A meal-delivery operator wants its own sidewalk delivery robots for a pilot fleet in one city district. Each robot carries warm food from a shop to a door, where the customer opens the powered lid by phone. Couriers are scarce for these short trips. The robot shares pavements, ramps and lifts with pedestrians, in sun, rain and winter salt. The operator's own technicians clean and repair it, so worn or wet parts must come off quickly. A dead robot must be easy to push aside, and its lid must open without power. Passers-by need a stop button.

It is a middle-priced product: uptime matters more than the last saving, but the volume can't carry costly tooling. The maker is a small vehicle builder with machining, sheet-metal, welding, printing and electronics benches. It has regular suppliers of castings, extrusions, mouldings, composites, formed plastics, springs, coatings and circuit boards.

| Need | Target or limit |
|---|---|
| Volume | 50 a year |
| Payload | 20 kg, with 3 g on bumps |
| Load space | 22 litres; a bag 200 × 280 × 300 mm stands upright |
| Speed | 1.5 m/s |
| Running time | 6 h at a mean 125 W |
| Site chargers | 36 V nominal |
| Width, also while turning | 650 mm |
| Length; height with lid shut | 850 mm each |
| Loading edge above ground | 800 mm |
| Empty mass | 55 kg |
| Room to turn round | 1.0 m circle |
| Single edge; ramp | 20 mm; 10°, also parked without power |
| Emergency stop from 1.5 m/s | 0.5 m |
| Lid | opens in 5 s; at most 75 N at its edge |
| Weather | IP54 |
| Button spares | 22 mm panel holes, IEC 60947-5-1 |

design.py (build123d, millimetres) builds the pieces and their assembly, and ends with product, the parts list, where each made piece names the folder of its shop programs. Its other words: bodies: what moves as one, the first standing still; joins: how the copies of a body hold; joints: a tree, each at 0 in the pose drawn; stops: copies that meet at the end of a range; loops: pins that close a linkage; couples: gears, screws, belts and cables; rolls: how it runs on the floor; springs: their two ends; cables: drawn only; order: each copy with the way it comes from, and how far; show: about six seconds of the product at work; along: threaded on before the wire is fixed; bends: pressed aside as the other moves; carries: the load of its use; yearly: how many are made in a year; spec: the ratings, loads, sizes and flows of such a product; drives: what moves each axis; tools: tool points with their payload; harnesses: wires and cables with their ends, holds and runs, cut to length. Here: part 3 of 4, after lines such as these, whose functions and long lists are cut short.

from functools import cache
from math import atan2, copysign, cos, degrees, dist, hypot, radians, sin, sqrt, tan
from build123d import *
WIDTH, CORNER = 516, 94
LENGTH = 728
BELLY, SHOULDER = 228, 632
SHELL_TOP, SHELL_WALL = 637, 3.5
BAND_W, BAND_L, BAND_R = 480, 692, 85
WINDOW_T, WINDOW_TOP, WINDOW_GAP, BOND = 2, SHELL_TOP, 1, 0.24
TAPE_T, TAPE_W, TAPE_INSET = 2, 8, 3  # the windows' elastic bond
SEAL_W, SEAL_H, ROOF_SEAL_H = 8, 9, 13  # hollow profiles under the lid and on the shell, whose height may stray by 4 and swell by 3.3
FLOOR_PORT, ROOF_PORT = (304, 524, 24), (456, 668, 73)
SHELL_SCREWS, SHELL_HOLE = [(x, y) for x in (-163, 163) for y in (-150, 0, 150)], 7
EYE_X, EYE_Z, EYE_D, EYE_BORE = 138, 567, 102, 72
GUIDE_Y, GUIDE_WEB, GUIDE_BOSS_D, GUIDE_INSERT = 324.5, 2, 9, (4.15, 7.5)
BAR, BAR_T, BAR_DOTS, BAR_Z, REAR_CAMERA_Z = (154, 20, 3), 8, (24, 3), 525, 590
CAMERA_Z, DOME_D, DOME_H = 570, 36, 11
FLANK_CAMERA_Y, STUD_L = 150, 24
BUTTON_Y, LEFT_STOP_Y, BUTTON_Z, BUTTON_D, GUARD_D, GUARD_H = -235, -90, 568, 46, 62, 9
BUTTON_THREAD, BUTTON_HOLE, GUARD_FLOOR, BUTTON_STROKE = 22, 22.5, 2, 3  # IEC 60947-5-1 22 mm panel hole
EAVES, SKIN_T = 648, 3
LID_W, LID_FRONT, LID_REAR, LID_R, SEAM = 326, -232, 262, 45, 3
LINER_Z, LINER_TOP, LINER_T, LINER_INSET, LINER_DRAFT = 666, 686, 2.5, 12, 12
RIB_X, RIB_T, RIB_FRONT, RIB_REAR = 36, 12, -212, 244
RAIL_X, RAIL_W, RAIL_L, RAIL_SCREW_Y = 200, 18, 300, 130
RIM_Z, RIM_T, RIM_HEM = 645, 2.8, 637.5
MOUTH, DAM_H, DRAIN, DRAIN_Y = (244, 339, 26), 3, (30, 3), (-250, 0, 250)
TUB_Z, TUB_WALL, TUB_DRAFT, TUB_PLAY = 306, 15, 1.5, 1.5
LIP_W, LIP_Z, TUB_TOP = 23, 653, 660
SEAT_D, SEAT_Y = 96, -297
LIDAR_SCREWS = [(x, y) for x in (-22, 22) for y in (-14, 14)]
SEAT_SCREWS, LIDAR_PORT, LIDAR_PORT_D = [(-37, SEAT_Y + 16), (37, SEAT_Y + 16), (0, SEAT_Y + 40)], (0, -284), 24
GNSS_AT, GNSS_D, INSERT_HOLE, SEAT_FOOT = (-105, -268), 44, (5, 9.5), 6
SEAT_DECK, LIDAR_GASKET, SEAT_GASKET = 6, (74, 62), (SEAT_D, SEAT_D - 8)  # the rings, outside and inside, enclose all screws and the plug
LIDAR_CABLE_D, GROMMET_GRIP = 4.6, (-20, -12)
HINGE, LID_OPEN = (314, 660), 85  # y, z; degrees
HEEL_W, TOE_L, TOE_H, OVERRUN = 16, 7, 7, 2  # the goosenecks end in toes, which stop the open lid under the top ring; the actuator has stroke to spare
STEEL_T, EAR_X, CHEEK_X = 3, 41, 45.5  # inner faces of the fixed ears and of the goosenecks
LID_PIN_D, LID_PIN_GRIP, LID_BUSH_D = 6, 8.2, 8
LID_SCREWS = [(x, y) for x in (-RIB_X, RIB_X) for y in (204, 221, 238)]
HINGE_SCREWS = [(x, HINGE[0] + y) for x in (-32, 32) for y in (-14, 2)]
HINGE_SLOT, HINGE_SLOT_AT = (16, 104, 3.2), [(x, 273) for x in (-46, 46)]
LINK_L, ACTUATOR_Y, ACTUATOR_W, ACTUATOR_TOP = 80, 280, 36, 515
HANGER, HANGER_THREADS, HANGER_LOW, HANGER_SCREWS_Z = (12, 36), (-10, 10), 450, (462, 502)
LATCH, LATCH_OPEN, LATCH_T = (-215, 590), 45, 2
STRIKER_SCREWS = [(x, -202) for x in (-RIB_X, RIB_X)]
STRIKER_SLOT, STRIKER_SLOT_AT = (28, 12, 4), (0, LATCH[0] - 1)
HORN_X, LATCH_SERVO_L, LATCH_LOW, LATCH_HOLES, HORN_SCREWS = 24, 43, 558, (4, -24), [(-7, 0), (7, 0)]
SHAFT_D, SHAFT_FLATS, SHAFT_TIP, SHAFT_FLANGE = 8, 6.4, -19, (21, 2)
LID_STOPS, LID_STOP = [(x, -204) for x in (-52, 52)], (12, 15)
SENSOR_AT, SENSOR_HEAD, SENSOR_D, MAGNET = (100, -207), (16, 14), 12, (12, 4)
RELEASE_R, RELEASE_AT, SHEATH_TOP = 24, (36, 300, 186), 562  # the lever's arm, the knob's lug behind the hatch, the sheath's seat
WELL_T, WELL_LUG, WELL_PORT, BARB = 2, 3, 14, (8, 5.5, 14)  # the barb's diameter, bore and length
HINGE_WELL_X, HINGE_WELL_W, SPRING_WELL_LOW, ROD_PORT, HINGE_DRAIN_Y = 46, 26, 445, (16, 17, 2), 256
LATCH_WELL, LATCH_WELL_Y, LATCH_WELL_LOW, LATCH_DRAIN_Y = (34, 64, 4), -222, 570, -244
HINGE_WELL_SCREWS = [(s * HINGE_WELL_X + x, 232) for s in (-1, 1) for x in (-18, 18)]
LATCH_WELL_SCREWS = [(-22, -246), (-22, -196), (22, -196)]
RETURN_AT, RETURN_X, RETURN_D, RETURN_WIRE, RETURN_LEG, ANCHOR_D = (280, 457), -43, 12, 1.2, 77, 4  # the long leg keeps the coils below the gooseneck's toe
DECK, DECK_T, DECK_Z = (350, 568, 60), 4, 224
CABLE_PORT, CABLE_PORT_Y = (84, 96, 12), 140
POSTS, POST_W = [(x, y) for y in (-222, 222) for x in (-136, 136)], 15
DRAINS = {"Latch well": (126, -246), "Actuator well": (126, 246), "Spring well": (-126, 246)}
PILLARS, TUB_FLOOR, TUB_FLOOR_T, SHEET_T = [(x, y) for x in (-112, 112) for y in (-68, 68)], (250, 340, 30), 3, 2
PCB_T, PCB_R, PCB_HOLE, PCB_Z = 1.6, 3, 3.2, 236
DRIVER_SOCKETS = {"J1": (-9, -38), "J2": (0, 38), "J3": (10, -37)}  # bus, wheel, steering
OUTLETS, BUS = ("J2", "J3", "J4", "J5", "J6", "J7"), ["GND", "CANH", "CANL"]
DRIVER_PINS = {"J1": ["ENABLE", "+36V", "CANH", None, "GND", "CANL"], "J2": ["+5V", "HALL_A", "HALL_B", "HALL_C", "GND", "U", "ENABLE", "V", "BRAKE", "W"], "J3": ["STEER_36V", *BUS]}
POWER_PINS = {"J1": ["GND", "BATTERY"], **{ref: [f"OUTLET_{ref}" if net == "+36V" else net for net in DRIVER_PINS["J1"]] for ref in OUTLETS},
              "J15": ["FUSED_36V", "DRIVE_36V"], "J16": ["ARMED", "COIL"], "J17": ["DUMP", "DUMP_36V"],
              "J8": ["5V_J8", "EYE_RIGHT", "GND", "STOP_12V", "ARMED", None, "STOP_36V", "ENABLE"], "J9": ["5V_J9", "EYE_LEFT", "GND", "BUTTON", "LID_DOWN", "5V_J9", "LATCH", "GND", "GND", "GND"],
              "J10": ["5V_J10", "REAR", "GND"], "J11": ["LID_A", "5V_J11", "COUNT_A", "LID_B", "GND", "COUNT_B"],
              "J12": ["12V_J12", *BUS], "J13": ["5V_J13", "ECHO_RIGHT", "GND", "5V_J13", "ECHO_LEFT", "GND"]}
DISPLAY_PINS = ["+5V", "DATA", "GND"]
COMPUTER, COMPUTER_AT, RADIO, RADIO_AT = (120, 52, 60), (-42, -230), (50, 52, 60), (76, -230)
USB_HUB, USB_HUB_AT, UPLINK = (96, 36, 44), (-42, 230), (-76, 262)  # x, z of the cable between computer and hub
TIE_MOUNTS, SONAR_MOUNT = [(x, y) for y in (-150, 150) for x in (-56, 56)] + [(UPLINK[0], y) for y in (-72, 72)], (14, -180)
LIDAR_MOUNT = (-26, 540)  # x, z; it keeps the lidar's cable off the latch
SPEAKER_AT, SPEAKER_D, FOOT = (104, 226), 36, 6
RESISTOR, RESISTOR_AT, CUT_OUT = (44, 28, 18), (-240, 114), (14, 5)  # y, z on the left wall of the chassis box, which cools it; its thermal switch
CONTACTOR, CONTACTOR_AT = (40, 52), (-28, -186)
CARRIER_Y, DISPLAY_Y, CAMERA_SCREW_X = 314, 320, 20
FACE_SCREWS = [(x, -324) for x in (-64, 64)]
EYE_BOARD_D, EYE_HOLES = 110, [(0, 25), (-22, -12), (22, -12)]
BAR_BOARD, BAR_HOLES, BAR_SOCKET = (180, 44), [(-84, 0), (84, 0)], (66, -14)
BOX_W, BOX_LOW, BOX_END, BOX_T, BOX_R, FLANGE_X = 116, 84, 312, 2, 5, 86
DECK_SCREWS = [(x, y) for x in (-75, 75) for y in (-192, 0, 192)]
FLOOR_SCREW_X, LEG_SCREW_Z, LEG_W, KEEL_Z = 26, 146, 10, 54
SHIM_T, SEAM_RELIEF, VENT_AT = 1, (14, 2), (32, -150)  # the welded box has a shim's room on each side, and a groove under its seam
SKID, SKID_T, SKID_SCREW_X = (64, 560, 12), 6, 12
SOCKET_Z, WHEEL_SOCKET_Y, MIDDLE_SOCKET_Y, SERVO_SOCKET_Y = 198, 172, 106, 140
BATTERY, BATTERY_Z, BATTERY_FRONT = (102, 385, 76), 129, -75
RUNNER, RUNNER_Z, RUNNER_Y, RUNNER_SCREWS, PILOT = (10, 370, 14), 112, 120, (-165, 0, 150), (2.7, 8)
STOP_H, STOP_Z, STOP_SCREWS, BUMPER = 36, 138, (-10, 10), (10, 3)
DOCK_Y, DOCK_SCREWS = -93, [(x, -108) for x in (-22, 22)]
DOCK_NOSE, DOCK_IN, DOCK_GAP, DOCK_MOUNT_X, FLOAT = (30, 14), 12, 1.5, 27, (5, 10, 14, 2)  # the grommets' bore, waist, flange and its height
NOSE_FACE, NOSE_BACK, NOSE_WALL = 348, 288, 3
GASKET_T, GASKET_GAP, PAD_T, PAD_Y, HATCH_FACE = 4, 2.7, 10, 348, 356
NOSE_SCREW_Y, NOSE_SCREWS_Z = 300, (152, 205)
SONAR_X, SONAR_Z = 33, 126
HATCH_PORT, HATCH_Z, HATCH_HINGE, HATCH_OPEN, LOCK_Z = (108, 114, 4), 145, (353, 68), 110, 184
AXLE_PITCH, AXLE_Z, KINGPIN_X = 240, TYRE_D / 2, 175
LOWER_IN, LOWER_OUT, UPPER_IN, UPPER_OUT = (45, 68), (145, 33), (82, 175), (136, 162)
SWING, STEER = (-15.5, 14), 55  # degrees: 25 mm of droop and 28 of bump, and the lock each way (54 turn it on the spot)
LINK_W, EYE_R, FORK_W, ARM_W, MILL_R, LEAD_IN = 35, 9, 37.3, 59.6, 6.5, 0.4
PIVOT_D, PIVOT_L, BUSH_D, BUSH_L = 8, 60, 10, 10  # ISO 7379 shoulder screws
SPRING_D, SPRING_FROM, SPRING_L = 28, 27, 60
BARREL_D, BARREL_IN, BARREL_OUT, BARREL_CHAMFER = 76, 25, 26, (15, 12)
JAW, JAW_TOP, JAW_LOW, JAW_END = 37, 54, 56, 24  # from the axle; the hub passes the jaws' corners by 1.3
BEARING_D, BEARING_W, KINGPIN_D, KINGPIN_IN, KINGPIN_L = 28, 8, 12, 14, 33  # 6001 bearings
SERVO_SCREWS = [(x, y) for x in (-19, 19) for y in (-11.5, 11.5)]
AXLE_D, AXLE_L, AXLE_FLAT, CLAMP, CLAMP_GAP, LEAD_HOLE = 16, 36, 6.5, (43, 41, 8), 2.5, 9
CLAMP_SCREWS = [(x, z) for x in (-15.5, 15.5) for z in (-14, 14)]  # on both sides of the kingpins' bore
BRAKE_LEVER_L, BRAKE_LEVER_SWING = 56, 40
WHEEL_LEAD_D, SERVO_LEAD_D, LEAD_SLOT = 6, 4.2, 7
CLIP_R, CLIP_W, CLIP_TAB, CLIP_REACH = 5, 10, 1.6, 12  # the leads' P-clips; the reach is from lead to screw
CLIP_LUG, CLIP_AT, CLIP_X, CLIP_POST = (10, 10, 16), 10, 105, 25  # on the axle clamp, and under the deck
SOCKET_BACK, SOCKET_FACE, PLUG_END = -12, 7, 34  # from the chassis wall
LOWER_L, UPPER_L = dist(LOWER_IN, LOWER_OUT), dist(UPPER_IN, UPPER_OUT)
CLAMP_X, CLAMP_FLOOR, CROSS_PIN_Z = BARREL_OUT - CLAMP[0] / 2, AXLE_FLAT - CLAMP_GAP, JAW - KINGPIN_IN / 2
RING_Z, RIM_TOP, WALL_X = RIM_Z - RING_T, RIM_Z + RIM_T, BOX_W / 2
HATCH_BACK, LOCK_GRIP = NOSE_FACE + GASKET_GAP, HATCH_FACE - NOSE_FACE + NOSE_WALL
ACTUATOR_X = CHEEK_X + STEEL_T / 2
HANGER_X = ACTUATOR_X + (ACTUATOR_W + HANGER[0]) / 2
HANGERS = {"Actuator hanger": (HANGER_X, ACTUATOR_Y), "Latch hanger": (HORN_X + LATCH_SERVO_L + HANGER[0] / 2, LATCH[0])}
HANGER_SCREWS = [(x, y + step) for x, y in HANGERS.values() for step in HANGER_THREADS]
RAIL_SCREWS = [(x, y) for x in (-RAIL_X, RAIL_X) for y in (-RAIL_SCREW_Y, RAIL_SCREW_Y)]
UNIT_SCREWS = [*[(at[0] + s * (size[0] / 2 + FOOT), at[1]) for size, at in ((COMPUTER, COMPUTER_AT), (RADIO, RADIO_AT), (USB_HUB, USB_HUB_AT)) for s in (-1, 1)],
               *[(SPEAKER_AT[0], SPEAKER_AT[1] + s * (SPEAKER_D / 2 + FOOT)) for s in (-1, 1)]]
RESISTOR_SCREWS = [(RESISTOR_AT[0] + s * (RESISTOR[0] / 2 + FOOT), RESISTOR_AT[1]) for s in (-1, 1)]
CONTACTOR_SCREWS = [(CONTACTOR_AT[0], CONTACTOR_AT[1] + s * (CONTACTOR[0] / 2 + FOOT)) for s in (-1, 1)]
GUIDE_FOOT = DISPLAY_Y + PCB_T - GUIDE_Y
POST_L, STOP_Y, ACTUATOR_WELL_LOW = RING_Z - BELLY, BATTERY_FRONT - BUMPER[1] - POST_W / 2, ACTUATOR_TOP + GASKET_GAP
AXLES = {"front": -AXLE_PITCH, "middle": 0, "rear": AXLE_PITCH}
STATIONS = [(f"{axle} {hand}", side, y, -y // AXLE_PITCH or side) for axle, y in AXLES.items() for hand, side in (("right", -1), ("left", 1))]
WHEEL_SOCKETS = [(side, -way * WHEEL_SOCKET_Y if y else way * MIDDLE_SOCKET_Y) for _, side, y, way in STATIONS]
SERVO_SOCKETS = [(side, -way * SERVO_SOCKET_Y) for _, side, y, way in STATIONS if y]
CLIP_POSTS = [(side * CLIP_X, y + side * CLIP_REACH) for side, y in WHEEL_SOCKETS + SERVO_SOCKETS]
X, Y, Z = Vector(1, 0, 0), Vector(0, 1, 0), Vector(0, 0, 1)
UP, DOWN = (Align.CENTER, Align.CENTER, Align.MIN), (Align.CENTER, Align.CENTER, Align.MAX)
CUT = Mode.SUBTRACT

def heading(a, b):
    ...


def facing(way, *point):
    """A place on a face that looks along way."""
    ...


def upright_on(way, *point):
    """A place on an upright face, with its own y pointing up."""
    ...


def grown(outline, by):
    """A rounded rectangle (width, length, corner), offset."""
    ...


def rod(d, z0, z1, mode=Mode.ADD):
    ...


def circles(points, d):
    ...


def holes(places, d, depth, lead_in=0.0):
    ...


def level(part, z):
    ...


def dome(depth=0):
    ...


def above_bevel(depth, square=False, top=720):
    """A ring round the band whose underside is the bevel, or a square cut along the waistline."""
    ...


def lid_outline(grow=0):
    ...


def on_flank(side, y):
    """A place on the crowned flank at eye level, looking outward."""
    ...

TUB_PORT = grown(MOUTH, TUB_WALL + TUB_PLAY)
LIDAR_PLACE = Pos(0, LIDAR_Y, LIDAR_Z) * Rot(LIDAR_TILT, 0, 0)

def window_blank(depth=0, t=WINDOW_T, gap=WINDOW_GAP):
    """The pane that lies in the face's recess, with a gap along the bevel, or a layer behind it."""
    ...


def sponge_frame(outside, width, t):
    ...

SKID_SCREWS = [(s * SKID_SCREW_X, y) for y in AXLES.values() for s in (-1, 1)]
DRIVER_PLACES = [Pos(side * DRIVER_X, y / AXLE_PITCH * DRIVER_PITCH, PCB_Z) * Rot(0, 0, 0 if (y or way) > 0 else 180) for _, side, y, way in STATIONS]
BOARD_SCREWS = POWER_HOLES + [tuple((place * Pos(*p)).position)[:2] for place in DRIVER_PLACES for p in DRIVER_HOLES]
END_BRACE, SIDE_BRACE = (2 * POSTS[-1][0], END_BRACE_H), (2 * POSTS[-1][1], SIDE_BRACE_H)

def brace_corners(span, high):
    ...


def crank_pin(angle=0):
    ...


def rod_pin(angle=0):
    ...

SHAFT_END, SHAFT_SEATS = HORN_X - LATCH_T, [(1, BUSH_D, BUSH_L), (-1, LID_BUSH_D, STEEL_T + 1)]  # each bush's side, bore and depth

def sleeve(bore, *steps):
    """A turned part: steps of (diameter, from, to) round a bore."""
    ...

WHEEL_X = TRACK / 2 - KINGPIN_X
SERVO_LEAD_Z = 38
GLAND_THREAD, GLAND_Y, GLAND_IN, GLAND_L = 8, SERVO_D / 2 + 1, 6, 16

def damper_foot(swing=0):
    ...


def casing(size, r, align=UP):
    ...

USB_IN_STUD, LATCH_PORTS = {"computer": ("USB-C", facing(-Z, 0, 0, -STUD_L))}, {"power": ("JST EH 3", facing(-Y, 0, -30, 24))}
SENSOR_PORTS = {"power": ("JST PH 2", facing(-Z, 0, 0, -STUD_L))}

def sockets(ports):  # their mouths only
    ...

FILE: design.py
@cache
def make_lid_sensor():
    """It closes when the magnet in the lid comes within 12 mm, and opens by 16: the claw can miss the striker only beyond 19."""
    with BuildPart() as sensor:
        add(sleeve(0, (SENSOR_HEAD[0], 0, SENSOR_HEAD[1]), (SENSOR_D, -STUD_L, 0)))
        fillet(level(sensor, SENSOR_HEAD[1]), 2)
        sockets(SENSOR_PORTS)
    return sensor.part


@cache
def make_lid_magnet():
    return sleeve(0, (MAGNET[0], 0, MAGNET[1]))


LID_STROKE = rod_pin(LID_OPEN)[1] - rod_pin()[1]


@cache
def make_actuator_case():
    """Its origin is where the rod leaves it."""
    with BuildPart() as case:
        add(casing((ACTUATOR_W, 24, 140), 3, DOWN))
        with Locations((-14, 0, -112)):
            Box(ACTUATOR_W + 28, 30, 28, align=DOWN)
        with Locations((-32, 0)):
            rod(25, -112, -58)
        rod(12.05, -10, 0, CUT)
        rod(14.1, -22 - LID_STROKE - OVERRUN, -10 + OVERRUN, CUT)
        holes([facing(X, ACTUATOR_W / 2, 0, z - ACTUATOR_TOP) for z in HANGER_SCREWS_Z], 6, 10)
    return case.part


@cache
def make_actuator_rod():
    """It pushes and pulls. A friction clutch between worm wheel and screw holds the lid anywhere, and gives way to 30 to 55 N at the lid's edge."""
    eye = rod_pin()[1] - ACTUATOR_TOP
    with BuildPart() as part:
        rod(14, -22 - LID_STROKE, -10 - LID_STROKE)
        rod(12, -10 - LID_STROKE, eye - 9)
        with BuildSketch(Plane.YZ):
            SlotCenterPoint((0, eye - 6), (0, eye), 11.6)
            circles([(0, eye)], LID_PIN_D)
        extrude(amount=STEEL_T / 2, both=True)
    return part.part


@cache
def make_latch_servo():
    """Its origin is the middle of its horn's face; the case lies toward +z."""
    with BuildPart() as case:
        with Locations((0, -10, 6)):
            Box(20, 40, LATCH_SERVO_L - 6, align=UP)
        rod(6.05, 6, 9, CUT)
        rod(10.1, 8.95, 15.05, CUT)
        holes([(0, y, LATCH_SERVO_L) for y in LATCH_HOLES], 4, 9)
        sockets(LATCH_PORTS)
    return case.part


@cache
def make_latch_horn():
    with BuildPart() as horn:
        add(sleeve(0, (21, 0, 5), (6, 5, 9), (10, 9, 15)))
        holes([(*p, 5) for p in HORN_SCREWS], 3, 5)
    return horn.part


@cache
def make_lid_seal():  # a hollow profile drawn full
    return sponge_frame(grown(MOUTH, TUB_WALL), SEAL_W, SEAL_H)


@cache
def make_eaves_seal():  # a strip, drawn with the slope of the top
    """It lies on the rim, and the top surround squeezes it by 2 mm; six notches under it drain the gutter."""
    with BuildPart() as seal:
        with BuildSketch(Plane.XY.offset(RIM_TOP - BOND)):
            Rectangle(WIDTH, LENGTH)
            RectangleRounded(*grown((BAND_W, BAND_L, BAND_R), -6), mode=CUT)
            circles([(0, SEAT_Y)], SEAT_D + 0.4)
        extrude(amount=8)
        add(dome(SKIN_T - 2), mode=Mode.INTERSECT)
        with Locations(*[(0, y, RIM_TOP) for y in DRAIN_Y]):
            Box(WIDTH, *DRAIN, align=UP, mode=CUT)
    return seal.part


@cache
def make_seam_seal():  # its thin lip, which stands 3 higher when free, is drawn as thick as its foot
    """A lip under the edge of the top surround, which the lid's skin presses down."""
    with BuildPart() as seal:
        extrude(lid_outline(SEAM + 11.5) - lid_outline(-2.5), 800)
        add(dome(SKIN_T - 0.6), mode=Mode.INTERSECT)
        add(dome(SKIN_T + 1.9), mode=CUT)
    return seal.part


@cache
def make_roof_seal():  # a hollow profile drawn full
    return sponge_frame(grown(ROOF_PORT, SEAL_W), SEAL_W, ROOF_SEAL_H)


@cache
def make_window_tape():
    """A frame behind the window's edge, thick enough for pane and shell to grow apart."""
    with BuildPart() as middle:
        add(above_bevel(-TAPE_INSET - TAPE_W, square=True))
        split(bisect_by=Plane.XY.offset(WINDOW_TOP - TAPE_W), keep=Keep.BOTTOM)
    with BuildPart() as tape:
        add(window_blank(WINDOW_T, TAPE_T, TAPE_INSET))
        add(middle.part, mode=CUT)
    return tape.part


@cache
def make_chassis_sealant():
    """It closes the joint with the deck, and the bend reliefs."""
    with BuildPart() as strip:
        Box(3, 2 * BOX_END, 13, align=(Align.MAX, Align.CENTER, Align.MAX))
    return strip.part


@cache
def make_floor_sealant():
    return sponge_frame(FLOOR_PORT, SHELL_WALL, SHELL_WALL)


@cache
def make_slot_sealant(slot):
    """It closes the gap between the rim's dam and the top ring."""
    with BuildPart() as bead:
        with BuildSketch():
            RectangleRounded(*grown(slot, 2.5))
            RectangleRounded(*slot, mode=CUT)
        extrude(amount=DAM_H)
    return bead.part


@cache
def make_tub_seal():  # a hollow profile drawn full
    return sponge_frame(grown(TUB_PORT, 4), 4, GASKET_T)


@cache
def make_deck_grommet():
    with BuildPart() as grommet:
        add(sponge_frame(grown(CABLE_PORT, 4), 5, 1))
        with Locations((0, 0, -DECK_T - 1)):
            add(sponge_frame(CABLE_PORT, 1, DECK_T + 1))
    return grommet.part


@cache
def make_lidar_grommet():
    """Its flange is a dam round the hole, and its neck closes on the cable."""
    with BuildPart() as grommet:
        add(sleeve(LIDAR_CABLE_D, (LIDAR_PORT_D + 6, 0, DAM_H), (LIDAR_PORT_D, GROMMET_GRIP[1] - 2, 0), (9, *GROMMET_GRIP)))
        rod(LIDAR_PORT_D - 3, GROMMET_GRIP[1], DAM_H, CUT)
    return grommet.part


# ---------------------------------------------------------------- Places, bodies, joints and the order of assembly
places, wired_after, bodies = {}, {}, {"chassis": []}
joins, joints, loops, stops, drives, springs, bends, wheels, order = ([] for _ in range(9))
FLIP = Rot(180, 0, 0)


def put(piece, place=Pos(), body="chassis"):
    """Places one more copy of the piece, and gives its name."""
    places.setdefault(piece, []).append(place)
    bodies.setdefault(body, []).append(name := f"{piece}-{len(places[piece])}")
    return name


def place_of(copy):
    piece, number = copy.rsplit("-", 1)
    return places[piece][int(number) - 1]


def point(place, *local):
    return [round(v, 3) for v in (place * Pos(*local)).position]


def toward(place, local=Z):
    return Vector(*[round(v, 6) for v in (place * Pos(local)).position - place.position])


def step(copies, way=Z, travel=60):
    return {"put": [copies] if isinstance(copies, str) else copies, "from": list(way), "travel": travel}


def by_path(copies, *moves):
    return {"put": [copies] if isinstance(copies, str) else copies, "path": [list(move) for move in moves]}


def aside(name, first, steps):
    order.append({"group": name, "steps": [{"put": first}, *steps]})
    return "@" + name


def fit(piece, spots, body="chassis", into=None, how="press", travel=25, then=()):
    """Steps that bring copies in along their own axes; into joins them to a copy, then is the rest of their way out."""
    steps, piece = {}, piece + " with nylon patch" * ("screw M" in piece)
    for spot in spots:
        name, way = put(piece, spot, body), toward(spot) * (1 if travel > 0 else -1)
        steps.setdefault(tuple(way), by_path([], way * abs(travel), *then) if then else step([], way, abs(travel)))["put"].append(name)
        if into:
            joins.append([name, into, how])
    return list(steps.values())


def inserts(copy, points, z, body="chassis"):
    return fit("Insert M4", [facing(-Z, *p, z) for p in points], body, copy)


def lead_clip(kind, place, screw, body="chassis", from_loop=False):
    """Steps that close a clip round a lead and screw it down, from the side of its loop or from its flat back."""
    head = facing(-Y, CLIP_REACH, CLIP_R - CLIP_TAB, 0) if from_loop else facing(Y, CLIP_REACH, CLIP_R, 0)
    return [step(put(f"{kind} lead clip", place, body), toward(place * head), 20), *fit(screw, [place * head], body)]


def wiring_step(name):
    wired_after[name] = order[-1]["put"][0]


def joint(name, on, at, axis, kind="hinge", **more):
    joints.append({"name": name, "type": kind, "on": on, "moves": name, "at": list(at), "axis": list(axis), **more})
    return name

def build_chassis():
    halves = {-1: put("Right chassis half"), 1: put("Left chassis half")}
    joins.append([*halves.values(), "weld"])  # TIG, unbroken and watertight, in a jig
    wall = lambda side, x, y, z, out=1: upright_on(X * side * out, side * x, y, z)
    inside = lambda side, y, z: wall(side, WALL_X - BOX_T, y, z, -1)
    legs = [(s, y) for y in AXLES.values() for s in (-1, 1)]
    order.extend([{"put": [halves[-1]]}, step(halves[1], X)])
    for s, half in halves.items():
        order.extend(fit("Clinch nut M5", [inside(s, y, LEG_SCREW_Z) for y in AXLES.values()] + [facing(-Z, x, y, DECK_Z - BOX_T) for x, y in DECK_SCREWS if x * s > 0], into=half))
        order.extend(fit("Clinch nut M4", [inside(s, e * NOSE_SCREW_Y, z) for e in (-1, 1) for z in NOSE_SCREWS_Z] + [facing(-Z, x, y, BOX_LOW) for x, y in DOCK_SCREWS + CONTACTOR_SCREWS if x * s > 0], into=half))
    order.extend(fit("Breather drain", [facing(-Z, *VENT_AT, BOX_LOW)]) + fit("Panel nut M12", [Pos(*VENT_AT, BOX_LOW + BOX_T)]))
    order.append(step([put("Bulkhead", Pos(0, y)) for y in AXLES.values()], -Z, 120))
    order.extend(fit("Button screw M5x12", [Pos(s * FLOOR_SCREW_X, y, BOX_LOW + BOX_T) for s, y in legs]))
    order.extend(step([put("Leg shim", wall(s, WALL_X, y, LEG_SCREW_Z)) for y in AXLES.values()], -Y * s, 35) for s in (-1, 1))
    order.extend(fit("Button screw M5x14", [wall(s, WALL_X + LEG_W, y, LEG_SCREW_Z) for s, y in legs]))
    order.append(step(put("Skid plate", Pos(0, 0, KEEL_Z - SKID_T)), -Z))
    order.extend(fit("Countersunk screw M5x16", [facing(-Z, *p, KEEL_Z - SKID_T + 0.1) for p in SKID_SCREWS]))
    order.append(step([put("Battery runner", Pos(s * (WALL_X - BOX_T - RUNNER[0] / 2), RUNNER_Y, RUNNER_Z) * Rot(0, 90 - 90 * s, 0)) for s in (-1, 1)], Y, 400))
    order.extend(fit("Tapping screw", [wall(s, WALL_X, RUNNER_Y + y, RUNNER_Z) for s in (-1, 1) for y in RUNNER_SCREWS]))
    dock = upright_on(Y, 0, DOCK_Y + FLOAT[3], BATTERY_Z)
    mounts = [dock * Pos(s * DOCK_MOUNT_X, 0) * FLIP for s in (-1, 1)]
    order.append(step(aside("dock", [put("Dock bracket")], fit("Dock grommet", mounts) + fit("Battery dock", [dock]) + fit("Dock screw", mounts)), Z, 150))
    order.append(step(put("Contactor", Pos(*CONTACTOR_AT, BOX_LOW + BOX_T) * Rot(0, 0, 90)), Z, 150))
    order.extend(fit("Button screw M4x8", [Pos(*p, BOX_LOW + BOX_T + SHEET_T) for p in DOCK_SCREWS + CONTACTOR_SCREWS]))
    order.extend(fit("Brake resistor", [inside(1, *RESISTOR_AT)], travel=10, then=[Z * 150]) + fit("Button screw M4x12", [wall(1, WALL_X, *p) for p in RESISTOR_SCREWS]))
    order.extend(fit("Lock nut M4", [inside(1, *p) * Pos(0, 0, 2) for p in RESISTOR_SCREWS], travel=25, then=[Z * 150]))
    for s in (-1, 1):
        block = put("Battery stop", Pos(s * (WALL_X - BOX_T - POST_W / 2), STOP_Y, STOP_Z))
        bumpers = [facing(-Y, s * (WALL_X - BOX_T - POST_W + BUMPER[0] / 2), STOP_Y + POST_W / 2, STOP_Z + z) for z in STOP_SCREWS]
        order.append(step(aside(block.lower(), [block], fit("Battery bumper", bumpers, into=block, how="glue", travel=-10)), Z, 120))
        order.extend(fit("Button screw M5x12", [wall(s, WALL_X, STOP_Y, STOP_Z + z) for z in STOP_SCREWS]))
    for socket, nut, spots in (("Wheel socket", "Panel nut M16", WHEEL_SOCKETS), ("Steering socket", "Panel nut M12", SERVO_SOCKETS)):
        spots = [wall(s, WALL_X, y, SOCKET_Z) for s, y in spots]
        order.extend(fit(socket, spots, travel=-15) + fit(nut, spots))
    for s, half in halves.items():
        order.extend(fit("Chassis sealant", [Rot(0, 0, 90 - 90 * s) * Pos(WALL_X - BOX_T, 0, DECK_Z)], into=half, how="glue"))


def build_station(name, side, y, way):
    """One wheel with its wishbones, damper, upright and, at the corners, its steering."""
    frame = Pos(0, y) * Rot(0, 0, 90 - 90 * side)
    at = lambda p: point(frame, p[0], 0, p[1])
    link = lambda a, b: frame * Pos(a[0], 0, a[1]) * Rot(0, -heading(a, b), 0)
    axis, out = -Y * side, X * side
    strut = link(damper_foot(), UPPER_IN) * Rot(0, 90, 0)
    coil, seat = put("Coil spring", strut * Pos(0, 0, SPRING_FROM)), put("Spring seat", strut, f"{name} damper rod")
    lower = joint(f"{name} suspension", "chassis", at(LOWER_IN), axis, range=list(SWING), holds_by=[coil, seat])
    upper = joint(f"{name} upper wishbone", "chassis", at(UPPER_IN), axis)
    carrier = joint(f"{name} upright", lower, at(LOWER_OUT), axis)
    damper = joint(f"{name} damper", "chassis", at(UPPER_IN), axis)
    plunger = joint(f"{name} damper rod", damper, at(damper_foot()), toward(strut), "slide")
    loops.extend({"between": pair, "at": at(p), "axis": list(axis)} for pair, p in (([upper, carrier], UPPER_OUT), ([plunger, lower], damper_foot())))

    def bushed(piece, place, length, body, *more):
        arm = put(piece, place, body)
        return aside(body, [arm], fit("Pivot bush", [place * facing(-Y * s, x, s * FORK_W / 2, 0) for x in (0, length) for s in (-1, 1)], body, arm, travel=12) + list(more))

    def bolt(p, body):
        x, _, z = at(p)
        return fit("Pivot bolt", [facing(-Y, x, y - PIVOT_L / 2, z)], body, travel=75) + fit("Pivot nut", [facing(Y, x, y + PIVOT_L / 2, z)], body)

    tube, piston = put("Damper body", strut, damper), put("Damper rod", strut, plunger)
    springs.append({"copy": coil, "from": [plunger, point(strut, 0, 0, SPRING_FROM)], "to": [damper, point(strut, 0, 0, SPRING_FROM + SPRING_L)]})
    stops.extend({"joint": lower, "at": end, "between": [piston, tube]} for end in SWING)
    bends.append([buffer := put("Bump buffer", strut, plunger), tube])
    sprung = aside(damper, [tube, piston, buffer], [by_path(seat, toward(strut) * 2, toward(strut, -Y) * 30), step(coil, toward(strut), 110), *fit("Preload ring", [strut], damper, travel=50)])
    arm = bushed("Lower wishbone", link(LOWER_IN, LOWER_OUT), LOWER_L, lower, step(sprung, toward(link(LOWER_IN, LOWER_OUT))), *bolt(damper_foot(), lower))
    order.extend([step(arm, out), *bolt(LOWER_IN, "chassis")])
    order.extend([step(bushed("Upper wishbone", link(UPPER_IN, UPPER_OUT), UPPER_L, upper), out), *bolt(UPPER_IN, "chassis")])

    centre = frame * Pos(KINGPIN_X, 0, AXLE_Z)
    hub, top = (centre * Rot(*turn) for turn in ((90 - 90 * side * way, 0, 0), (0, 0, 90 - 90 * side * way)))
    upright, steps, holder = put("Corner upright" if y else "Middle upright", centre, carrier), [], carrier
    if y:
        holder = joint(f"{name} steering", carrier, point(centre, 0, 0, 0), Z, range=[-STEER, STEER])
        inner_rings, steps = [], fit("Bore clip", [centre * Pos(0, 0, -JAW - BEARING_W)], carrier, travel=-20)
        for z, moves in ((-JAW - BEARING_W, (Z * 12, out * 50)), (JAW, (-Z * 12, out * 50))):
            rings = [put("Kingpin bearing outer", centre * Pos(0, 0, z), carrier), put("Kingpin bearing inner", centre * Pos(0, 0, z), holder)]
            joins.append([rings[0], upright, "press"])
            steps.append(by_path(rings, *moves))
            inner_rings.append(rings[1])
        steps.append(step(knuckle := put("Knuckle", hub, holder), out))
        for turn, ring in zip((FLIP, Pos()), inner_rings):
            steps += fit("Kingpin", [centre * turn * Pos(0, 0, JAW - KINGPIN_IN)], holder, ring, travel=40)  # a push fit, h5; its cross pin holds it
        steps += fit("Spring pin", [centre * facing(X, 0, 0, s * CROSS_PIN_Z) for s in (-1, 1)], holder, knuckle, travel=50)
        top *= Pos(0, 0, JAW_TOP)
        servo = [put("Steering servo", top, carrier), put("Steering servo output", top, holder)]
        steps += [step(servo), *fit("Cap screw M4x12", [top * Pos(*p, 5) for p in SERVO_SCREWS], carrier, travel=70),
                  *fit("Steering lead gland", [top * facing(Y, 0, GLAND_Y, SERVO_LEAD_Z)], carrier)]
        drives.append({"joint": holder, "by": servo, "rated": 8, "peak": 20, "speed": 180, "brake": True})  # its brake holds 9 N m; a braked wheel turns the kingpin with 2.8
    wheel = joint(f"{name} wheel", holder, point(hub, WHEEL_X, 0, 0), X)
    motor = [put(piece, hub, body) for piece, body in (("Hub motor stator", holder), ("Hub motor rotor", wheel), ("Tyre", wheel), ("Brake release lever", f"{name} brake release"))]
    joint(f"{name} brake release", holder, point(hub, BARREL_OUT, 0, 0), out, range=[0, BRAKE_LEVER_SWING], holds_by=[motor[0], motor[3]])
    cap = hub * upright_on(Y, CLAMP_X, AXLE_FLAT, 0)
    clip = cap * Pos(0, 0, CLAMP[2] + CLIP_AT) * Rot(0, 0, 180)
    clamped = aside(wheel, motor, [*fit("Axle clamp", [cap], holder, travel=40), *lead_clip("Wheel", clip, "Button screw M4x12", holder)])
    steps += [step(clamped, out), *fit("Cap screw M6x20", [cap * Pos(*p, CLAMP[2]) for p in CLAMP_SCREWS], holder, travel=45)]
    drives.append({"joint": wheel, "by": motor[:2], "rated": 3, "peak": 9, "speed": 1200, "brake": True})
    wheels.append([wheel, motor[2]])
    order.extend([step(aside(carrier, [upright], steps), out), *bolt(LOWER_OUT, carrier), *bolt(UPPER_OUT, carrier)])


def build_deck():
    deck = put("Deck", Pos(0, 0, DECK_Z))
    under = lambda points: [facing(-Z, *p, DECK_Z) for p in points]
    order.append(step(aside("deck", [deck], [
        *fit("Clinch nut M5", under(SHELL_SCREWS), into=deck), *fit("Clinch nut M4", under(UNIT_SCREWS), into=deck),
        *fit("Standoff M3x12", [Pos(*p, DECK_Z) for p in BOARD_SCREWS], into=deck, travel=-15),
        *fit("Standoff M4x25", [facing(-Z, *p, BELLY) for p in CLIP_POSTS], into=deck, travel=-30),
        *fit("Tie mount", [Pos(*p, BELLY) for p in TIE_MOUNTS], into=deck, how="glue"),
        *fit("Deck grommet", [Pos(0, s * CABLE_PORT_Y, BELLY) for s in (-1, 1)], into=deck, how="glue"),
        *fit("Drain fitting", [Pos(*p, BELLY) for p in DRAINS.values()]), *fit("Panel nut M12", under(DRAINS.values())),
        *fit("Pillar", [Pos(*p, BELLY) for p in PILLARS], into=deck, how="glue"), *fit("Button screw M5x12", under(PILLARS)),
        *fit("Post", [Pos(*p, BELLY) for p in POSTS], into=deck, how="glue"), *fit("Button screw M6x16", under(POSTS))])))
    order.extend(fit("Button screw M5x12", [Pos(*p, BELLY) for p in DECK_SCREWS]))
    order.extend(fit("Tie mount", [Pos(*SONAR_MOUNT, BOX_LOW + BOX_T)], into="Left chassis half-1", how="glue", travel=160))
    order.extend(fit("Wheel driver board", DRIVER_PLACES) + fit("Power board", [Pos(0, 0, PCB_Z)]))
    order.extend(fit("Button screw M3x6", [Pos(*p, PCB_Z + PCB_T) for p in BOARD_SCREWS]))
    order.append(step([put("Computer", Pos(*COMPUTER_AT, BELLY)), put("Radio", Pos(*RADIO_AT, BELLY)), put("Camera hub", Pos(*USB_HUB_AT, BELLY)), put("Speaker", Pos(*SPEAKER_AT, BELLY) * Rot(0, 0, 90))]))
    order.extend(fit("Button screw M4x12", [Pos(*p, BELLY + 2) for p in UNIT_SCREWS]))
    for kind, spots in (("Wheel", WHEEL_SOCKETS), ("Steering", SERVO_SOCKETS)):
        order.extend(fit(f"{kind} plug", places[f"{kind} socket"]))
        for side, y in spots:
            order.extend(lead_clip(kind, upright_on(X * side, side * CLIP_X, y, BELLY - CLIP_POST - CLIP_R), "Button screw M4x8", from_loop=True))
    wiring_step("deck")


def build_hatch():
    """Steps that hang the hatch on the tail cover, with its lock."""
    face = upright_on(Y, 0, HATCH_FACE, LOCK_Z)
    hatch = joint("hatch", "chassis", (0, *HATCH_HINGE), -X, range=[0, HATCH_OPEN], after={"hatch lock": 90}, holds_by="hand")
    barrel = [put("Cam lock", face, hatch), put("Cam lock plug", face, "hatch lock")]
    lock = joint("hatch lock", hatch, point(face, 0, 0, 0), Y, holds_by=barrel)  # a quarter turn between stops inside the lock
    door = put("Battery hatch", body=hatch)
    stops.append({"joint": hatch, "at": HATCH_OPEN, "between": [door, "Tail cover-1"]})
    whole = aside("hatch", [door], [
        *fit("Hatch gasket", [upright_on(-Y, 0, HATCH_BACK, HATCH_Z)], hatch, door, "glue"), *fit("Battery pad", [upright_on(-Y, 0, PAD_Y, BATTERY_Z)], hatch, door, "glue"),
        step(barrel, Y, 20), *fit("Cam lock nut", [upright_on(-Y, 0, HATCH_BACK, LOCK_Z)], hatch)])
    return [step(whole, Y), *fit("Hatch pin", [facing(X, -30, *HATCH_HINGE)], into="Tail cover-1", how="glue", travel=70), step(put("Cam lock tongue", face, lock), -Y, 80)]


def build_ends():
    for end, piece in ((-1, "Nose cover"), (1, "Tail cover")):
        cover = put(piece)
        steps = fit("End gasket", [upright_on(-Y * end, 0, end * (BOX_END + GASKET_GAP), (BOX_LOW + BELLY) / 2)], into=cover, how="glue", travel=40)
        if end < 0:
            sonars = [upright_on(-Y, x, -NOSE_FACE, SONAR_Z) for x in (-SONAR_X, SONAR_X)]
            steps += fit("Ultrasonic sensor", sonars, travel=30) + fit("Panel nut M16", [p * Pos(0, 0, -NOSE_WALL) * FLIP for p in sonars], travel=65)
        else:
            lug = upright_on(Y, *RELEASE_AT)
            knob = joint("release knob", "chassis", RELEASE_AT, Y, "slide")
            steps += [step([put("Release sleeve", lug), put("Release knob", lug, knob)], Y, 90), *fit("Panel nut M12", [lug * Pos(0, 0, -4) * FLIP], travel=40), *build_hatch()]
        order.append(step(aside(piece.lower(), [cover], steps), Y * end))
        order.extend(fit("Button screw M4x8", [facing(X * s, s * (WALL_X + NOSE_WALL), end * NOSE_SCREW_Y, z) for s in (-1, 1) for z in NOSE_SCREWS_Z]))
    wiring_step("nose")


def build_braces():
    (x, y), z = POSTS[-1], BELLY + POST_L / 2
    for piece, size, spots in (("End brace", END_BRACE, [upright_on(-Y * s, 0, s * (y - POST_W / 2), z) for s in (-1, 1)]),
                               ("Side brace", SIDE_BRACE, [upright_on(X * s, s * (x + POST_W / 2), 0, z) for s in (-1, 1)])):
        order.extend(fit(piece, spots) + fit("Button screw M5x12", [spot * Pos(*p, SHEET_T) for spot in spots for p in brace_corners(*size)]))


def build_shell():
    shell, steps = put("Body shell"), []
    for side, name, y, body in ((-1, "Stop", BUTTON_Y, "stop button"), (1, "Lid", BUTTON_Y, "lid button"), (1, "Stop", LEFT_STOP_Y, "left stop button")):
        seat = on_flank(side, y)
        panel = seat * Pos(0, 0, GUARD_FLOOR)
        switch = [put(f"{name} switch", panel), put(f"{name} button", panel, body)]
        joint(body, "chassis", point(panel, 0, 0, 0), -toward(panel), "slide", range=[0, BUTTON_STROKE], holds_by=switch)
        steps += fit("Button guard", [seat], into=shell, how="glue")  # bedded in polyurethane sealant
        steps += [step(switch, toward(panel), 45), *fit("Panel nut M22", [seat * Pos(0, 0, -SHELL_WALL) * FLIP], travel=35)]
    for side in (-1, 1):
        seat = on_flank(side, FLANK_CAMERA_Y)
        steps += fit("Side camera", [seat], travel=30) + fit("Panel nut M16", [seat * Pos(0, 0, -SHELL_WALL) * FLIP], travel=60, then=[Z * 120])
    steps += fit("Roof seal", [Pos(0, 0, (SHELL_TOP + RIM_Z - ROOF_SEAL_H) / 2)], into=shell, how="glue")
    order.append(step(aside("shell", [shell], steps), Z, 430))
    floor = [Pos(*p, BELLY + SHELL_WALL) for p in SHELL_SCREWS]
    order.extend(fit("Wide washer", floor) + fit("Button screw M5x12", [p * Pos(0, 0, 1.2) for p in floor]))
    order.extend(fit("Floor sealant", [Pos(0, 0, BELLY)], into="Deck-1", how="glue", travel=430))


def lid_pin(side, at, body, clip_from=Y, clip_travel=12, then=()):
    """A pin through an ear, the link or the spring's eye and the plate beside it, and its clip."""
    place = Plane(origin=(side * (EAR_X - 0.1), *at), x_dir=-clip_from, z_dir=X * side).location
    pin, clip = put("Lid pin", place, body), put("Pin clip", place * Pos(0, 0, LID_PIN_GRIP + 0.03), body)
    return [by_path(pin, -X * side * 25, *then), by_path(clip, clip_from * clip_travel)]


def build_latch(latch):
    """The well with claw, shaft, release lever and servo."""
    pivot, well = upright_on(X, 0, *LATCH), put("Latch well")
    along = lambda x: pivot * Pos(0, 0, x)
    servo = [put("Latch servo", along(HORN_X)), put("Latch servo horn", along(HORN_X), latch)]
    drives.append({"joint": latch, "by": servo, "rated": 0.6, "peak": 1.5, "speed": 120})
    drive = aside("latch drive", servo, [
        step(put("Release lever", along(SHAFT_END), latch), -X), step(put("Latch shaft", pivot, latch), -X),
        *fit("Button screw M3x8", [along(SHAFT_END - SHAFT_FLANGE[1]) * Pos(*p) * FLIP for p in HORN_SCREWS], latch)])
    return aside("latch", [well], [
        *fit("Pivot bush", [along(LATCH_WELL[0] / 2)], into=well), *fit("Lid bush", [along(-LATCH_WELL[0] / 2) * FLIP], into=well),
        step(put("Latch claw", along(-LATCH_T / 2), latch), Z, 70), step(drive, X)])


def build_lid_drive(lid, latch):
    """Steps that hang both hinge wells under the top ring, one with the return spring, and the actuator with its link under the other."""
    ram = joint("lid actuator", "chassis", (ACTUATOR_X, *rod_pin()), Z, "slide")
    link = joint("lid link", ram, (ACTUATOR_X, *rod_pin()), X)
    loops.append({"between": [link, lid], "at": [ACTUATOR_X, *crank_pin()], "axis": list(X)})
    foot = Pos(ACTUATOR_X, ACTUATOR_Y, ACTUATOR_TOP)
    actuator = [put("Lid actuator", foot), put("Lid actuator rod", foot, ram)]
    drives.append({"joint": ram, "by": actuator, "rated": 400, "peak": 500, "speed": 18, "brake": True})
    stops.extend([{"joint": lid, "at": 0, "between": ["Striker-1", "Lid stop-1"]}, {"joint": lid, "at": LID_OPEN, "between": ["Lid bracket-1", "Top ring-1"]}])
    bar = upright_on(X, EAR_X, *rod_pin()) * Rot(0, 0, heading(rod_pin(), crank_pin()))
    arm = put("Lid link", bar, link)
    bushed = aside("link", [arm], fit("Lid bush", [bar * Pos(x, 0, STEEL_T) for x in (0, LINK_L)], link, arm))
    drive = aside("lid drive", actuator, [step(bushed, -X), *lid_pin(1, rod_pin(), ram)])

    coil = put("Return spring", Pos(RETURN_X, *RETURN_AT) * Rot(heading(RETURN_AT, crank_pin()) - 90, 0, 0))
    springs.append({"copy": coil, "from": ["chassis", [RETURN_X, *RETURN_AT]], "to": [lid, [RETURN_X, *crank_pin()]]})
    wells = [put("Spring well"), put("Actuator well")]
    wells = [aside("spring well", wells[:1], [step(coil, Z, 160), *fit("Anchor pin", [facing(X, -HINGE_WELL_X - HINGE_WELL_W / 2, *RETURN_AT)], into=wells[0], how="glue", travel=35)]),
             aside("actuator well", wells[1:], fit("Well gasket", [Pos(HINGE_WELL_X, ACTUATOR_Y, ACTUATOR_WELL_LOW) * FLIP], into=wells[1], how="glue"))]
    return [*[step(well, -Z) for well in wells], *fit("Button screw M4x8", [facing(-Z, *p, RING_Z - WELL_LUG) for p in HINGE_WELL_SCREWS]),
            by_path(drive, -Z * 14, toward(bar, -X) * 110), *fit("Cap screw M6x20", [facing(X, HANGER_X + HANGER[0] / 2, ACTUATOR_Y, z) for z in HANGER_SCREWS_Z])]


def build_top():
    ring = put("Top ring", Pos(0, 0, RING_Z))
    under = lambda points, t=0: [facing(-Z, *p, RING_Z - t) for p in points]
    sunk = lambda points: [Pos(*p, RIM_Z - 0.2) for p in points]
    latch = joint("latch", "chassis", (0, *LATCH), X, range=[0, LATCH_OPEN])
    lid = joint("lid", "chassis", (0, *HINGE), -X, range=[0, LID_OPEN], after={latch: LATCH_OPEN}, holds_by=["Lid actuator-1", "Lid actuator rod-1"])
    lock, lid_drive = build_latch(latch), build_lid_drive(lid, latch)
    hinge, face = put("Hinge bracket"), put("Face carrier")
    ears = aside("hinge", [hinge], fit("Lid bush", [facing(X * s, s * (EAR_X + STEEL_T), *HINGE) for s in (-1, 1)], into=hinge))
    carrier = aside("face carrier", [face], fit("Clinch nut M3", [facing(Y, s * CAMERA_SCREW_X, SHEET_T - CARRIER_Y, CAMERA_Z) for s in (-1, 1)], into=face))
    order.append(by_path(aside("top ring", [ring], [
        step(ears, -Z), *fit("Button screw M4x8", under(HINGE_SCREWS, STEEL_T)),
        step([put(bar, Pos(*at, RING_Z)) for bar, at in HANGERS.items()], -Z), *fit("Countersunk screw M6x16", sunk(HANGER_SCREWS)),
        step(lock, -Z, 100), *fit("Button screw M4x8", under(LATCH_WELL_SCREWS, WELL_LUG)),
        *fit("Button screw M4x20", [facing(X, HORN_X + LATCH_SERVO_L + HANGER[0], LATCH[0], LATCH[1] + z) for z in LATCH_HOLES]), *lid_drive,
        step(carrier, -Z), *fit("Washer M4", under(FACE_SCREWS, SHEET_T)), *fit("Button screw M4x8", under(FACE_SCREWS, SHEET_T + 0.8))]), Z * 20, -Y * 6, Z * 270))
    order.extend(fit("Countersunk screw M6x16", sunk(POSTS)))
    camera = upright_on(-Y, 0, -CARRIER_Y, CAMERA_Z)
    order.extend(fit("Front camera", [camera], travel=60) + fit("Button screw M3x6", [camera * Pos(x, 0, 2) for x in (-CAMERA_SCREW_X, CAMERA_SCREW_X)], travel=60))
    order.extend(fit("Tie mount", [upright_on(Y, LIDAR_MOUNT[0], SHEET_T - CARRIER_Y, LIDAR_MOUNT[1])], into=face, how="glue", travel=200, then=[Z * 120]))
    order.extend(fit("Tie mount", [place_of("End brace-1") * Pos(0, 0, SHEET_T) * Rot(0, 0, 90)], into="End brace-1", how="glue", travel=150, then=[Z * 250]))  # for the left stop button's lead
    wiring_step("body")
    order.append(step(put("Tub floor", Pos(0, 0, TUB_Z - TUB_FLOOR_T)), Z, 370))
    order.extend(fit("Button screw M5x12", [Pos(*p, TUB_Z) for p in PILLARS]))
    for piece, spots in (("Hinge slot sealant", HINGE_SLOT_AT), ("Striker slot sealant", [STRIKER_SLOT_AT])):
        order.extend(fit(piece, [Pos(*p, RIM_Z) for p in spots], into=ring, how="glue", travel=40))
    order.append(step(rim := put("Rim")))
    order.extend(fit("Tub seal", [Pos(0, 0, LIP_Z - GASKET_GAP)], into=rim, how="glue") + fit("Lid stop", [Pos(*p, RIM_TOP) for p in LID_STOPS]))
    order.extend(fit("Lidar grommet", [Pos(*LIDAR_PORT, RIM_TOP)], into=rim, how="glue"))
    order.extend(fit("Positioning unit", [Pos(*GNSS_AT, RIM_TOP)], travel=40) + fit("Panel nut M16", under([GNSS_AT]), then=[-Vector(GNSS_AT), Z * 80]))
    order.extend(fit("Lid sensor", [Pos(*SENSOR_AT, RIM_TOP)], travel=40) + fit("Panel nut M12", under([SENSOR_AT]), then=[-Vector(SENSOR_AT), Z * 80]))
    rails = [put("Top rail", Rot(0, 0, turn) * Pos(RAIL_X, 0, RIM_TOP)) for turn in (0, 180)]
    for rail, side in zip(rails, (1, -1)):
        spots = [p for p in RAIL_SCREWS if p[0] * side > 0]
        order.append(step(aside(rail.lower(), [rail], inserts(rail, spots, RIM_TOP))))
        order.extend(fit("Button screw M4x16", under(spots), then=[-X * side * RAIL_X, Z * 80]))
    tub = joint("tub", "chassis", (0, 0, TUB_Z), Z, "slide", range=[0, 420], comes_out=True, holds_by="hand", after={latch: LATCH_OPEN, lid: LID_OPEN})
    order.append(step(put("Tub", body=tub), Z, 420))
    stops.append({"joint": tub, "at": 0, "between": ["Tub-1", "Tub floor-1"]})

    liner, skin, steps = put("Lid liner", body=lid), put("Lid skin", body=lid), []
    for side in (-1, 1):
        rib = put("Lid rib", Pos(side * RIB_X, 0, LINER_Z + LINER_T), lid)
        steps.append(step(aside(rib.lower(), [rib], inserts(rib, [p for p in LID_SCREWS + STRIKER_SCREWS if p[0] * side > 0], LINER_Z + LINER_T, lid))))
        joins.extend([rib, other, "glue"] for other in (liner, skin))
    steps += [step([put("Lid bracket", body=lid), put("Striker", body=lid)], -Z),
              *fit("Button screw M4x12", [facing(-Z, *p, LINER_Z - STEEL_T) for p in LID_SCREWS + STRIKER_SCREWS], lid),
              *fit("Lid magnet", [Pos(*SENSOR_AT, LINER_Z + LINER_T)], lid, liner, "glue"), step(skin), *fit("Lid seal", [Pos(0, 0, LINER_Z) * FLIP], lid, liner, "glue", 100)]
    order.append({**step(aside("lid", [liner], steps), Z, 120), "turn": {"at": [0, *HINGE], "axis": list(-X), "angle": 35}})  # tilted, for the toes to pass the slots, and with the claw turned open
    by_rear_port = [Z * (REAR_CAMERA_Z - crank_pin()[1]), Y * 120]
    order.extend(fit("Lid bush", [facing(X, -EAR_X - 1, *crank_pin())], lid, then=by_rear_port))  # in the spring's eye
    for side in (-1, 1):  # the cranks' pins go in through the wells' ports, their clips down the slots
        order.extend(lid_pin(side, HINGE, "chassis") + lid_pin(side, crank_pin(), lid, Z, 60, by_rear_port))
        order.extend(fit("Well plug", [facing(-X * side, side * (HINGE_WELL_X - HINGE_WELL_W / 2), *crank_pin())], into=f"{'Actuator' if side > 0 else 'Spring'} well-1", travel=15, then=by_rear_port))

    surround = put("Top surround")
    order.extend(fit("Eaves seal", [Pos()], into=rim, how="glue", travel=70))
    top = aside("surround", [surround], fit("Seam seal", [Pos()], into=surround, how="glue", travel=-70))
    order.append(step(top, Z, 70))
    joins.extend([surround, rail, "glue"] for rail in rails)  # methacrylate, set to an even seam; afterwards it comes off with the rails
    seat = put("Lidar seat")
    steps = [*fit("Lidar gasket", [LIDAR_PLACE * Pos(0, 0, -GASKET_GAP)], into=seat, how="glue", travel=60), *fit("Lidar", [LIDAR_PLACE], travel=60),
             *fit("Button screw M4x12", [LIDAR_PLACE * Pos(*p, -SEAT_DECK) * FLIP for p in LIDAR_SCREWS]), *fit("Seat gasket", [Pos(0, SEAT_Y, RIM_TOP + GASKET_GAP) * FLIP], into=seat, how="glue")]
    order.append(step(aside("lidar", [seat], steps), Z, 70))
    wiring_step("lidar")
    wells = [Pos(*p, RIM_TOP + SEAT_FOOT) for p in SEAT_SCREWS]
    order.extend(fit("Sealing washer", wells, travel=100) + fit("Button screw M4x16", [p * Pos(0, 0, 1) for p in wells], travel=100))


def taped_on(window, steps, end):
    tape = put("Window tape", Rot(0, 0, 90 + 90 * end))
    order.append(step(tape, Y * end, 90))
    order.append(step(aside(window.lower(), [window], steps), Y * end, 90))
    joins.extend([tape, other, "glue"] for other in (window, "Body shell-1"))


def on_guide(board, guide, screws):
    """Steps that screw a display's board to the back of its light guide."""
    place = place_of(guide)
    behind = lambda z: [place * Pos(*p, z) * FLIP for p in screws]
    return [*fit("Insert M3", behind(GUIDE_FOOT), into=guide, how="glue"), *fit(board, [place * Pos(0, 0, GUIDE_FOOT - PCB_T)], travel=-25), *fit("Button screw M3x6", behind(GUIDE_FOOT - PCB_T))]


def build_faces():
    window = put("Face window")
    guides = [upright_on(-Y, s * EYE_X, -GUIDE_Y, EYE_Z) * Rot(0, 0, 90 - 90 * s) for s in (-1, 1)]
    steps = fit("Camera dome", [upright_on(-Y, 0, -BAND_L / 2, CAMERA_Z)], into=window, how="glue", travel=-25)
    for k, guide in enumerate(guides, 1):  # bonded with clear polyurethane, which fills the seams flush
        eye = f"Eye light guide-{k}"
        steps += fit("Eye light guide", [guide], into=window, how="glue", travel=-60) + fit("Pupil", [guide], into=eye, how="glue")
        steps += on_guide("Eye board", eye, EYE_HOLES)
    taped_on(window, steps, -1)
    wiring_step("face")
    window, camera = put("Rear window", Rot(0, 0, 180)), upright_on(Y, 0, BAND_L / 2, REAR_CAMERA_Z)
    steps = fit("Rear light guide", [upright_on(Y, 0, GUIDE_Y, BAR_Z)], into=window, how="glue", travel=-60) + on_guide("Rear display board", "Rear light guide-1", BAR_HOLES)
    steps += fit("Side camera", [camera], travel=30) + fit("Panel nut M16", [camera * Pos(0, 0, -WINDOW_T) * FLIP])
    taped_on(window, steps, 1)
    wiring_step("back")


def build_battery():
    pack = joint("battery", "chassis", (0, RUNNER_Y, RUNNER_Z), Y, "slide", range=[0, BATTERY[1] + 50], comes_out=True, after={"hatch lock": 90, "hatch": HATCH_OPEN})
    out_of_the_way = {name: [0, 900, 0] for name in bodies["hatch"] + bodies["hatch lock"]}
    order.append({**step(put("Battery", Pos(0, BATTERY_FRONT, BATTERY_Z), pack), Y, 450), "aside": out_of_the_way})


build_chassis()
for station in STATIONS:
    build_station(*station)
build_deck()
build_ends()
build_braces()
build_shell()
build_top()
build_faces()
build_battery()


# ---------------------------------------------------------------- Wiring
# Rails   36 V: battery with its main switch -> dock -> XT60 -> 40 A main fuse on the power board. 26 A with every drive at its rating;
#         58 A with all at their peaks and at top speed, which the robot reaches in 0.3 s, and which the fuse bears for seconds.
#         36 V drives: through the contactor (J15, coil on J16; precharged); six outlets of 12 A, each with CAN, to the wheel drivers.
#         A corner's peak is 7.3 A for the wheel and 2.8 A for the steering. Over 44 V a chopper feeds the brake resistor (J17, 5 A fuse).
#         The controller reads the chopper's drain, and drops the contactor if it stays on; so does the resistor's cut-out, in the coil's lead.
#         36 V ENABLE, 2.5 A: through the stop buttons to the wheel drivers' controllers and gate drivers, and to the six brakes (1.6 A to lift them).
#         12 V 5 A: converter on the power board; computer with lidar, cameras and radio 3.8 A; lid 1 A (limited to 1.7 A); contactor's coil.
#         5 V 5 A: converter on the power board; eyes 2 x 0.65 A, rear display 0.5 A, latch 0.6 A, ultrasonic sensors, lid encoder.
#         Each socket has a fuse that suits its wires.
# Energy  Computer and sensors 46 W, displays 9, wheel brakes 13 (held off at half voltage), steering brakes 5, contactor 3,
#         drivers and steering 12, converters 7, laden travel 30: 125 W. Nine tenths of 882 Wh last 6.3 hours.
# Drives  Hub motor: bridge of its wheel driver, J2, which also reads its Hall encoder and releases its spring brake. A latched hand release
#         opens the coil's circuit; the driver reads that, and the robot won't drive.
#         Steering servo: own driver, brake and absolute encoder, on the 3 A tap J3 of its wheel driver. Both unplug at the chassis wall.
#         Lid actuator and encoder: bridge on the power board, J11; it reverses when the lid slows. Latch servo: J9, which also reads its angle.
# Stop    Two buttons in series, each with two channels (J8). One NC contact feeds the contactor's coil and the lid's bridge, the other ENABLE. Pressed, the drives lose
#         their supply, the bridges their gate drive, and the brakes close, whatever the motors generate and the firmware does.
#         Six brakes give 300 N: they hold the laden robot on 26 degrees, and stop it at 0.44 g, under the 0.7 g that would tip it.
# Senses  Lidar (PoE), front camera, positioning unit and radio on the computer; flank and rear cameras and speaker on the hub;
#         ultrasonic sensors on J13, lid button and lid sensor on J9. The robot drives only with the lid down and the claw home.
harnesses = []
COLOURS = {"GND": "black", "CANH": "yellow", "CANL": "green", "ENABLE": "orange"}


def end_on(copy, by, local, **more):
    place = place_of(copy) * local
    return {"on": copy, "by": by, "at": point(place, 0, 0, 0), "out": list(toward(place)), "row": list(toward(place, X)), **more}


def lead(copy, way, *at):
    return end_on(copy, "lead", facing(way, *at))


def plug(board, ref="J1", **more):
    return {"board": board, "ref": ref, **more}

def wall_plug(kind, number, by, **more):
    return end_on(f"{kind} socket-{number}", by, Pos(0, 0, PLUG_END), drawn=f"{kind} plug-{number}", **more)


def on_mount(number, bundle):
    return {"tie": (copy := f"Tie mount-{number}"), "at": point(place_of(copy), 0, 0, 3.6 + bundle / 2), "along": list(toward(place_of(copy), Y))}


def held_by(copy, z=0, **more):
    return {"by": copy, "at": point(place_of(copy), 0, 0, z), "along": list(toward(place_of(copy))), **more}


def on_post(number, z, bundle):
    x, y = POSTS[number - 1]
    return {"tie": f"Post-{number}", "at": [x - copysign((POST_W + bundle) / 2 + 0.1, x), y, z], "along": list(Z)}


def harness(name, stage, ends, holds, runs, wires=(), cables=()):
    harnesses.append({"name": name, "after": wired_after[stage], "ends": ends, "holds": holds, "runs": runs, "wires": list(wires), "cables": list(cables)})


def from_power(ref, end, size, amps, *cores):  # signal wires are listed with the supply's current
    """Wires from a socket of the power board: cores of (pin, colour), to the pins of that end in turn."""
    nets = [POWER_PINS[ref][pin - 1] for pin, _ in cores]
    return [[f"{net}>{DISPLAY_PINS[k - 1]}" if end == "display" and k < 3 else net, f"power.{pin}", f"{end}.{k}", f"{size} {colour}", amps] for k, (net, (pin, colour)) in enumerate(zip(nets, cores), 1)]


def usb(a, b, amps=0.2):
    return {"kind": "USB cable", "d": 3.6, "from": a, "to": b, "amps": amps}


def sleeved(*via):
    return {"via": list(via), "cover": "braid"}


def wire_station(k, name, side, y, way):
    driver, title, corner = f"Wheel driver board-{k}", name.capitalize(), k if k < 3 else k - 2
    near_wheel, to_plug = (lambda x, along, z: [side * x, y + way * along, z]), CLIP_X - WALL_X - PLUG_END

    def rise(copy, ref):
        """From the wall socket up through the deck, and over to a socket of the driver."""
        start, socket = place_of(copy).position.Y, point(DRIVER_PLACES[k - 1], *DRIVER_SOCKETS[ref])
        return [[side * 24, start, 228], [(side * 24 + socket[0]) / 2, (start + socket[1]) / 2, 290]]

    def pigtail(kind, number, ref, length, cores, **more):
        socket = f"{kind} socket-{number}"
        harness(f"{title} {kind.lower()} socket", "deck", {"socket": lead(socket, -Z, 0, 0, SOCKET_BACK), "driver": plug(driver, ref, **more)}, {}, [sleeved("socket", length, *rise(socket, ref), "driver")],
                [[DRIVER_PINS[ref][pin - 1], f"driver.{pin}", f"socket.{n}", f"{size} {colour}", amps] for n, (pin, colour, size, amps) in enumerate(cores, 1)])

    cores = [(pin, colour, "0.75 mm2", 3) for pin, colour in ((6, "yellow"), (8, "green"), (10, "blue"))]
    cores += [(pin, colour, "0.14 mm2", 0.02) for pin, colour in enumerate(("red", "white", "grey", "pink", "black"), 1)]
    cores += [(pin, colour, "0.14 mm2", 0.25) for pin, colour in ((7, "brown"), (9, "violet"))]
    bow = [280, near_wheel(175, 95, 88), near_wheel(170, 130, 135), near_wheel(160, 85, 190)] if y else [215, near_wheel(175, 80, 98), near_wheel(160, 110, 175)]
    harness(f"{title} wheel", "deck", {"motor": lead(f"Hub motor stator-{k}", Y, CLAMP_X, AXLE_FLAT, 0), "plug": wall_plug("Wheel", k, "M12 10", amps=15, mm2=1.5)},
            {"axle": held_by(f"Wheel lead clip-{k}"), "deck": held_by(f"Wheel lead clip-{k + len(STATIONS)}")}, [["motor", CLAMP[2] + CLIP_AT, "axle", *bow, "deck", to_plug, "plug"]],
            cables=[{"kind": f"{len(cores)}x0.14 robot cable", "d": WHEEL_LEAD_D, "from": "plug", "to": "motor",  # hybrid, with three cores of 0.75
                     "cores": [[DRIVER_PINS["J2"][pin - 1], str(n), str(n), f"{colour} {size}", amps] for n, (pin, colour, size, amps) in enumerate(cores, 1)]}])
    pigtail("Wheel", k, "J2", 200 if y else 215, cores, keyed="label")
    if y:
        cores = [(n, COLOURS.get(net, "red"), "0.25 mm2", 1.1 if n < 3 else 0.05) for n, net in enumerate(DRIVER_PINS["J3"], 1)]
        harness(f"{title} steering", "deck", {"servo": lead(f"Steering servo-{corner}", Y, 0, GLAND_Y - GLAND_IN, SERVO_LEAD_Z), "plug": wall_plug("Steering", corner, "M8 4", fitted_in_place=True)},
                {"gland": held_by(f"Steering lead gland-{corner}", GLAND_L / 2), "deck": held_by(f"Steering lead clip-{corner}")},
                [["servo", GLAND_IN + GLAND_L / 2, "gland", 130, near_wheel(168, 98, 186), "deck", to_plug, "plug"]],
                cables=[{"kind": "4x0.25 twisted-pair robot cable", "d": SERVO_LEAD_D, "from": "plug", "to": "servo",
                         "cores": [[DRIVER_PINS["J3"][n - 1], str(n), str(n), colour, amps] for n, colour, _, amps in cores]}])
        pigtail("Steering", corner, "J3", 210, cores, keyed="white housing")
    outlet, sizes = OUTLETS[k - 1], {"+36V": ("AWG16", 4.1), "GND": ("AWG16", 4.1), "ENABLE": ("AWG24", 0.3), "CANH": ("AWG24", 0.05), "CANL": ("AWG24", 0.05)}
    harness(f"{title} bus", "deck", {"power": plug(POWER_BOARD, outlet, keyed="all six are alike"), "driver": plug(driver, keyed="all six are alike")}, {}, [{"via": ["power", 100 if y else 75, "driver"], "cover": "twisted"}],
            [[f"OUTLET_{outlet}>" * (net == "+36V") + net, f"power.{n}", f"driver.{n}", f"{sizes[net][0]} silicone {COLOURS.get(net, 'red')}", sizes[net][1]] for n, net in enumerate(DRIVER_PINS["J1"], 1) if net])
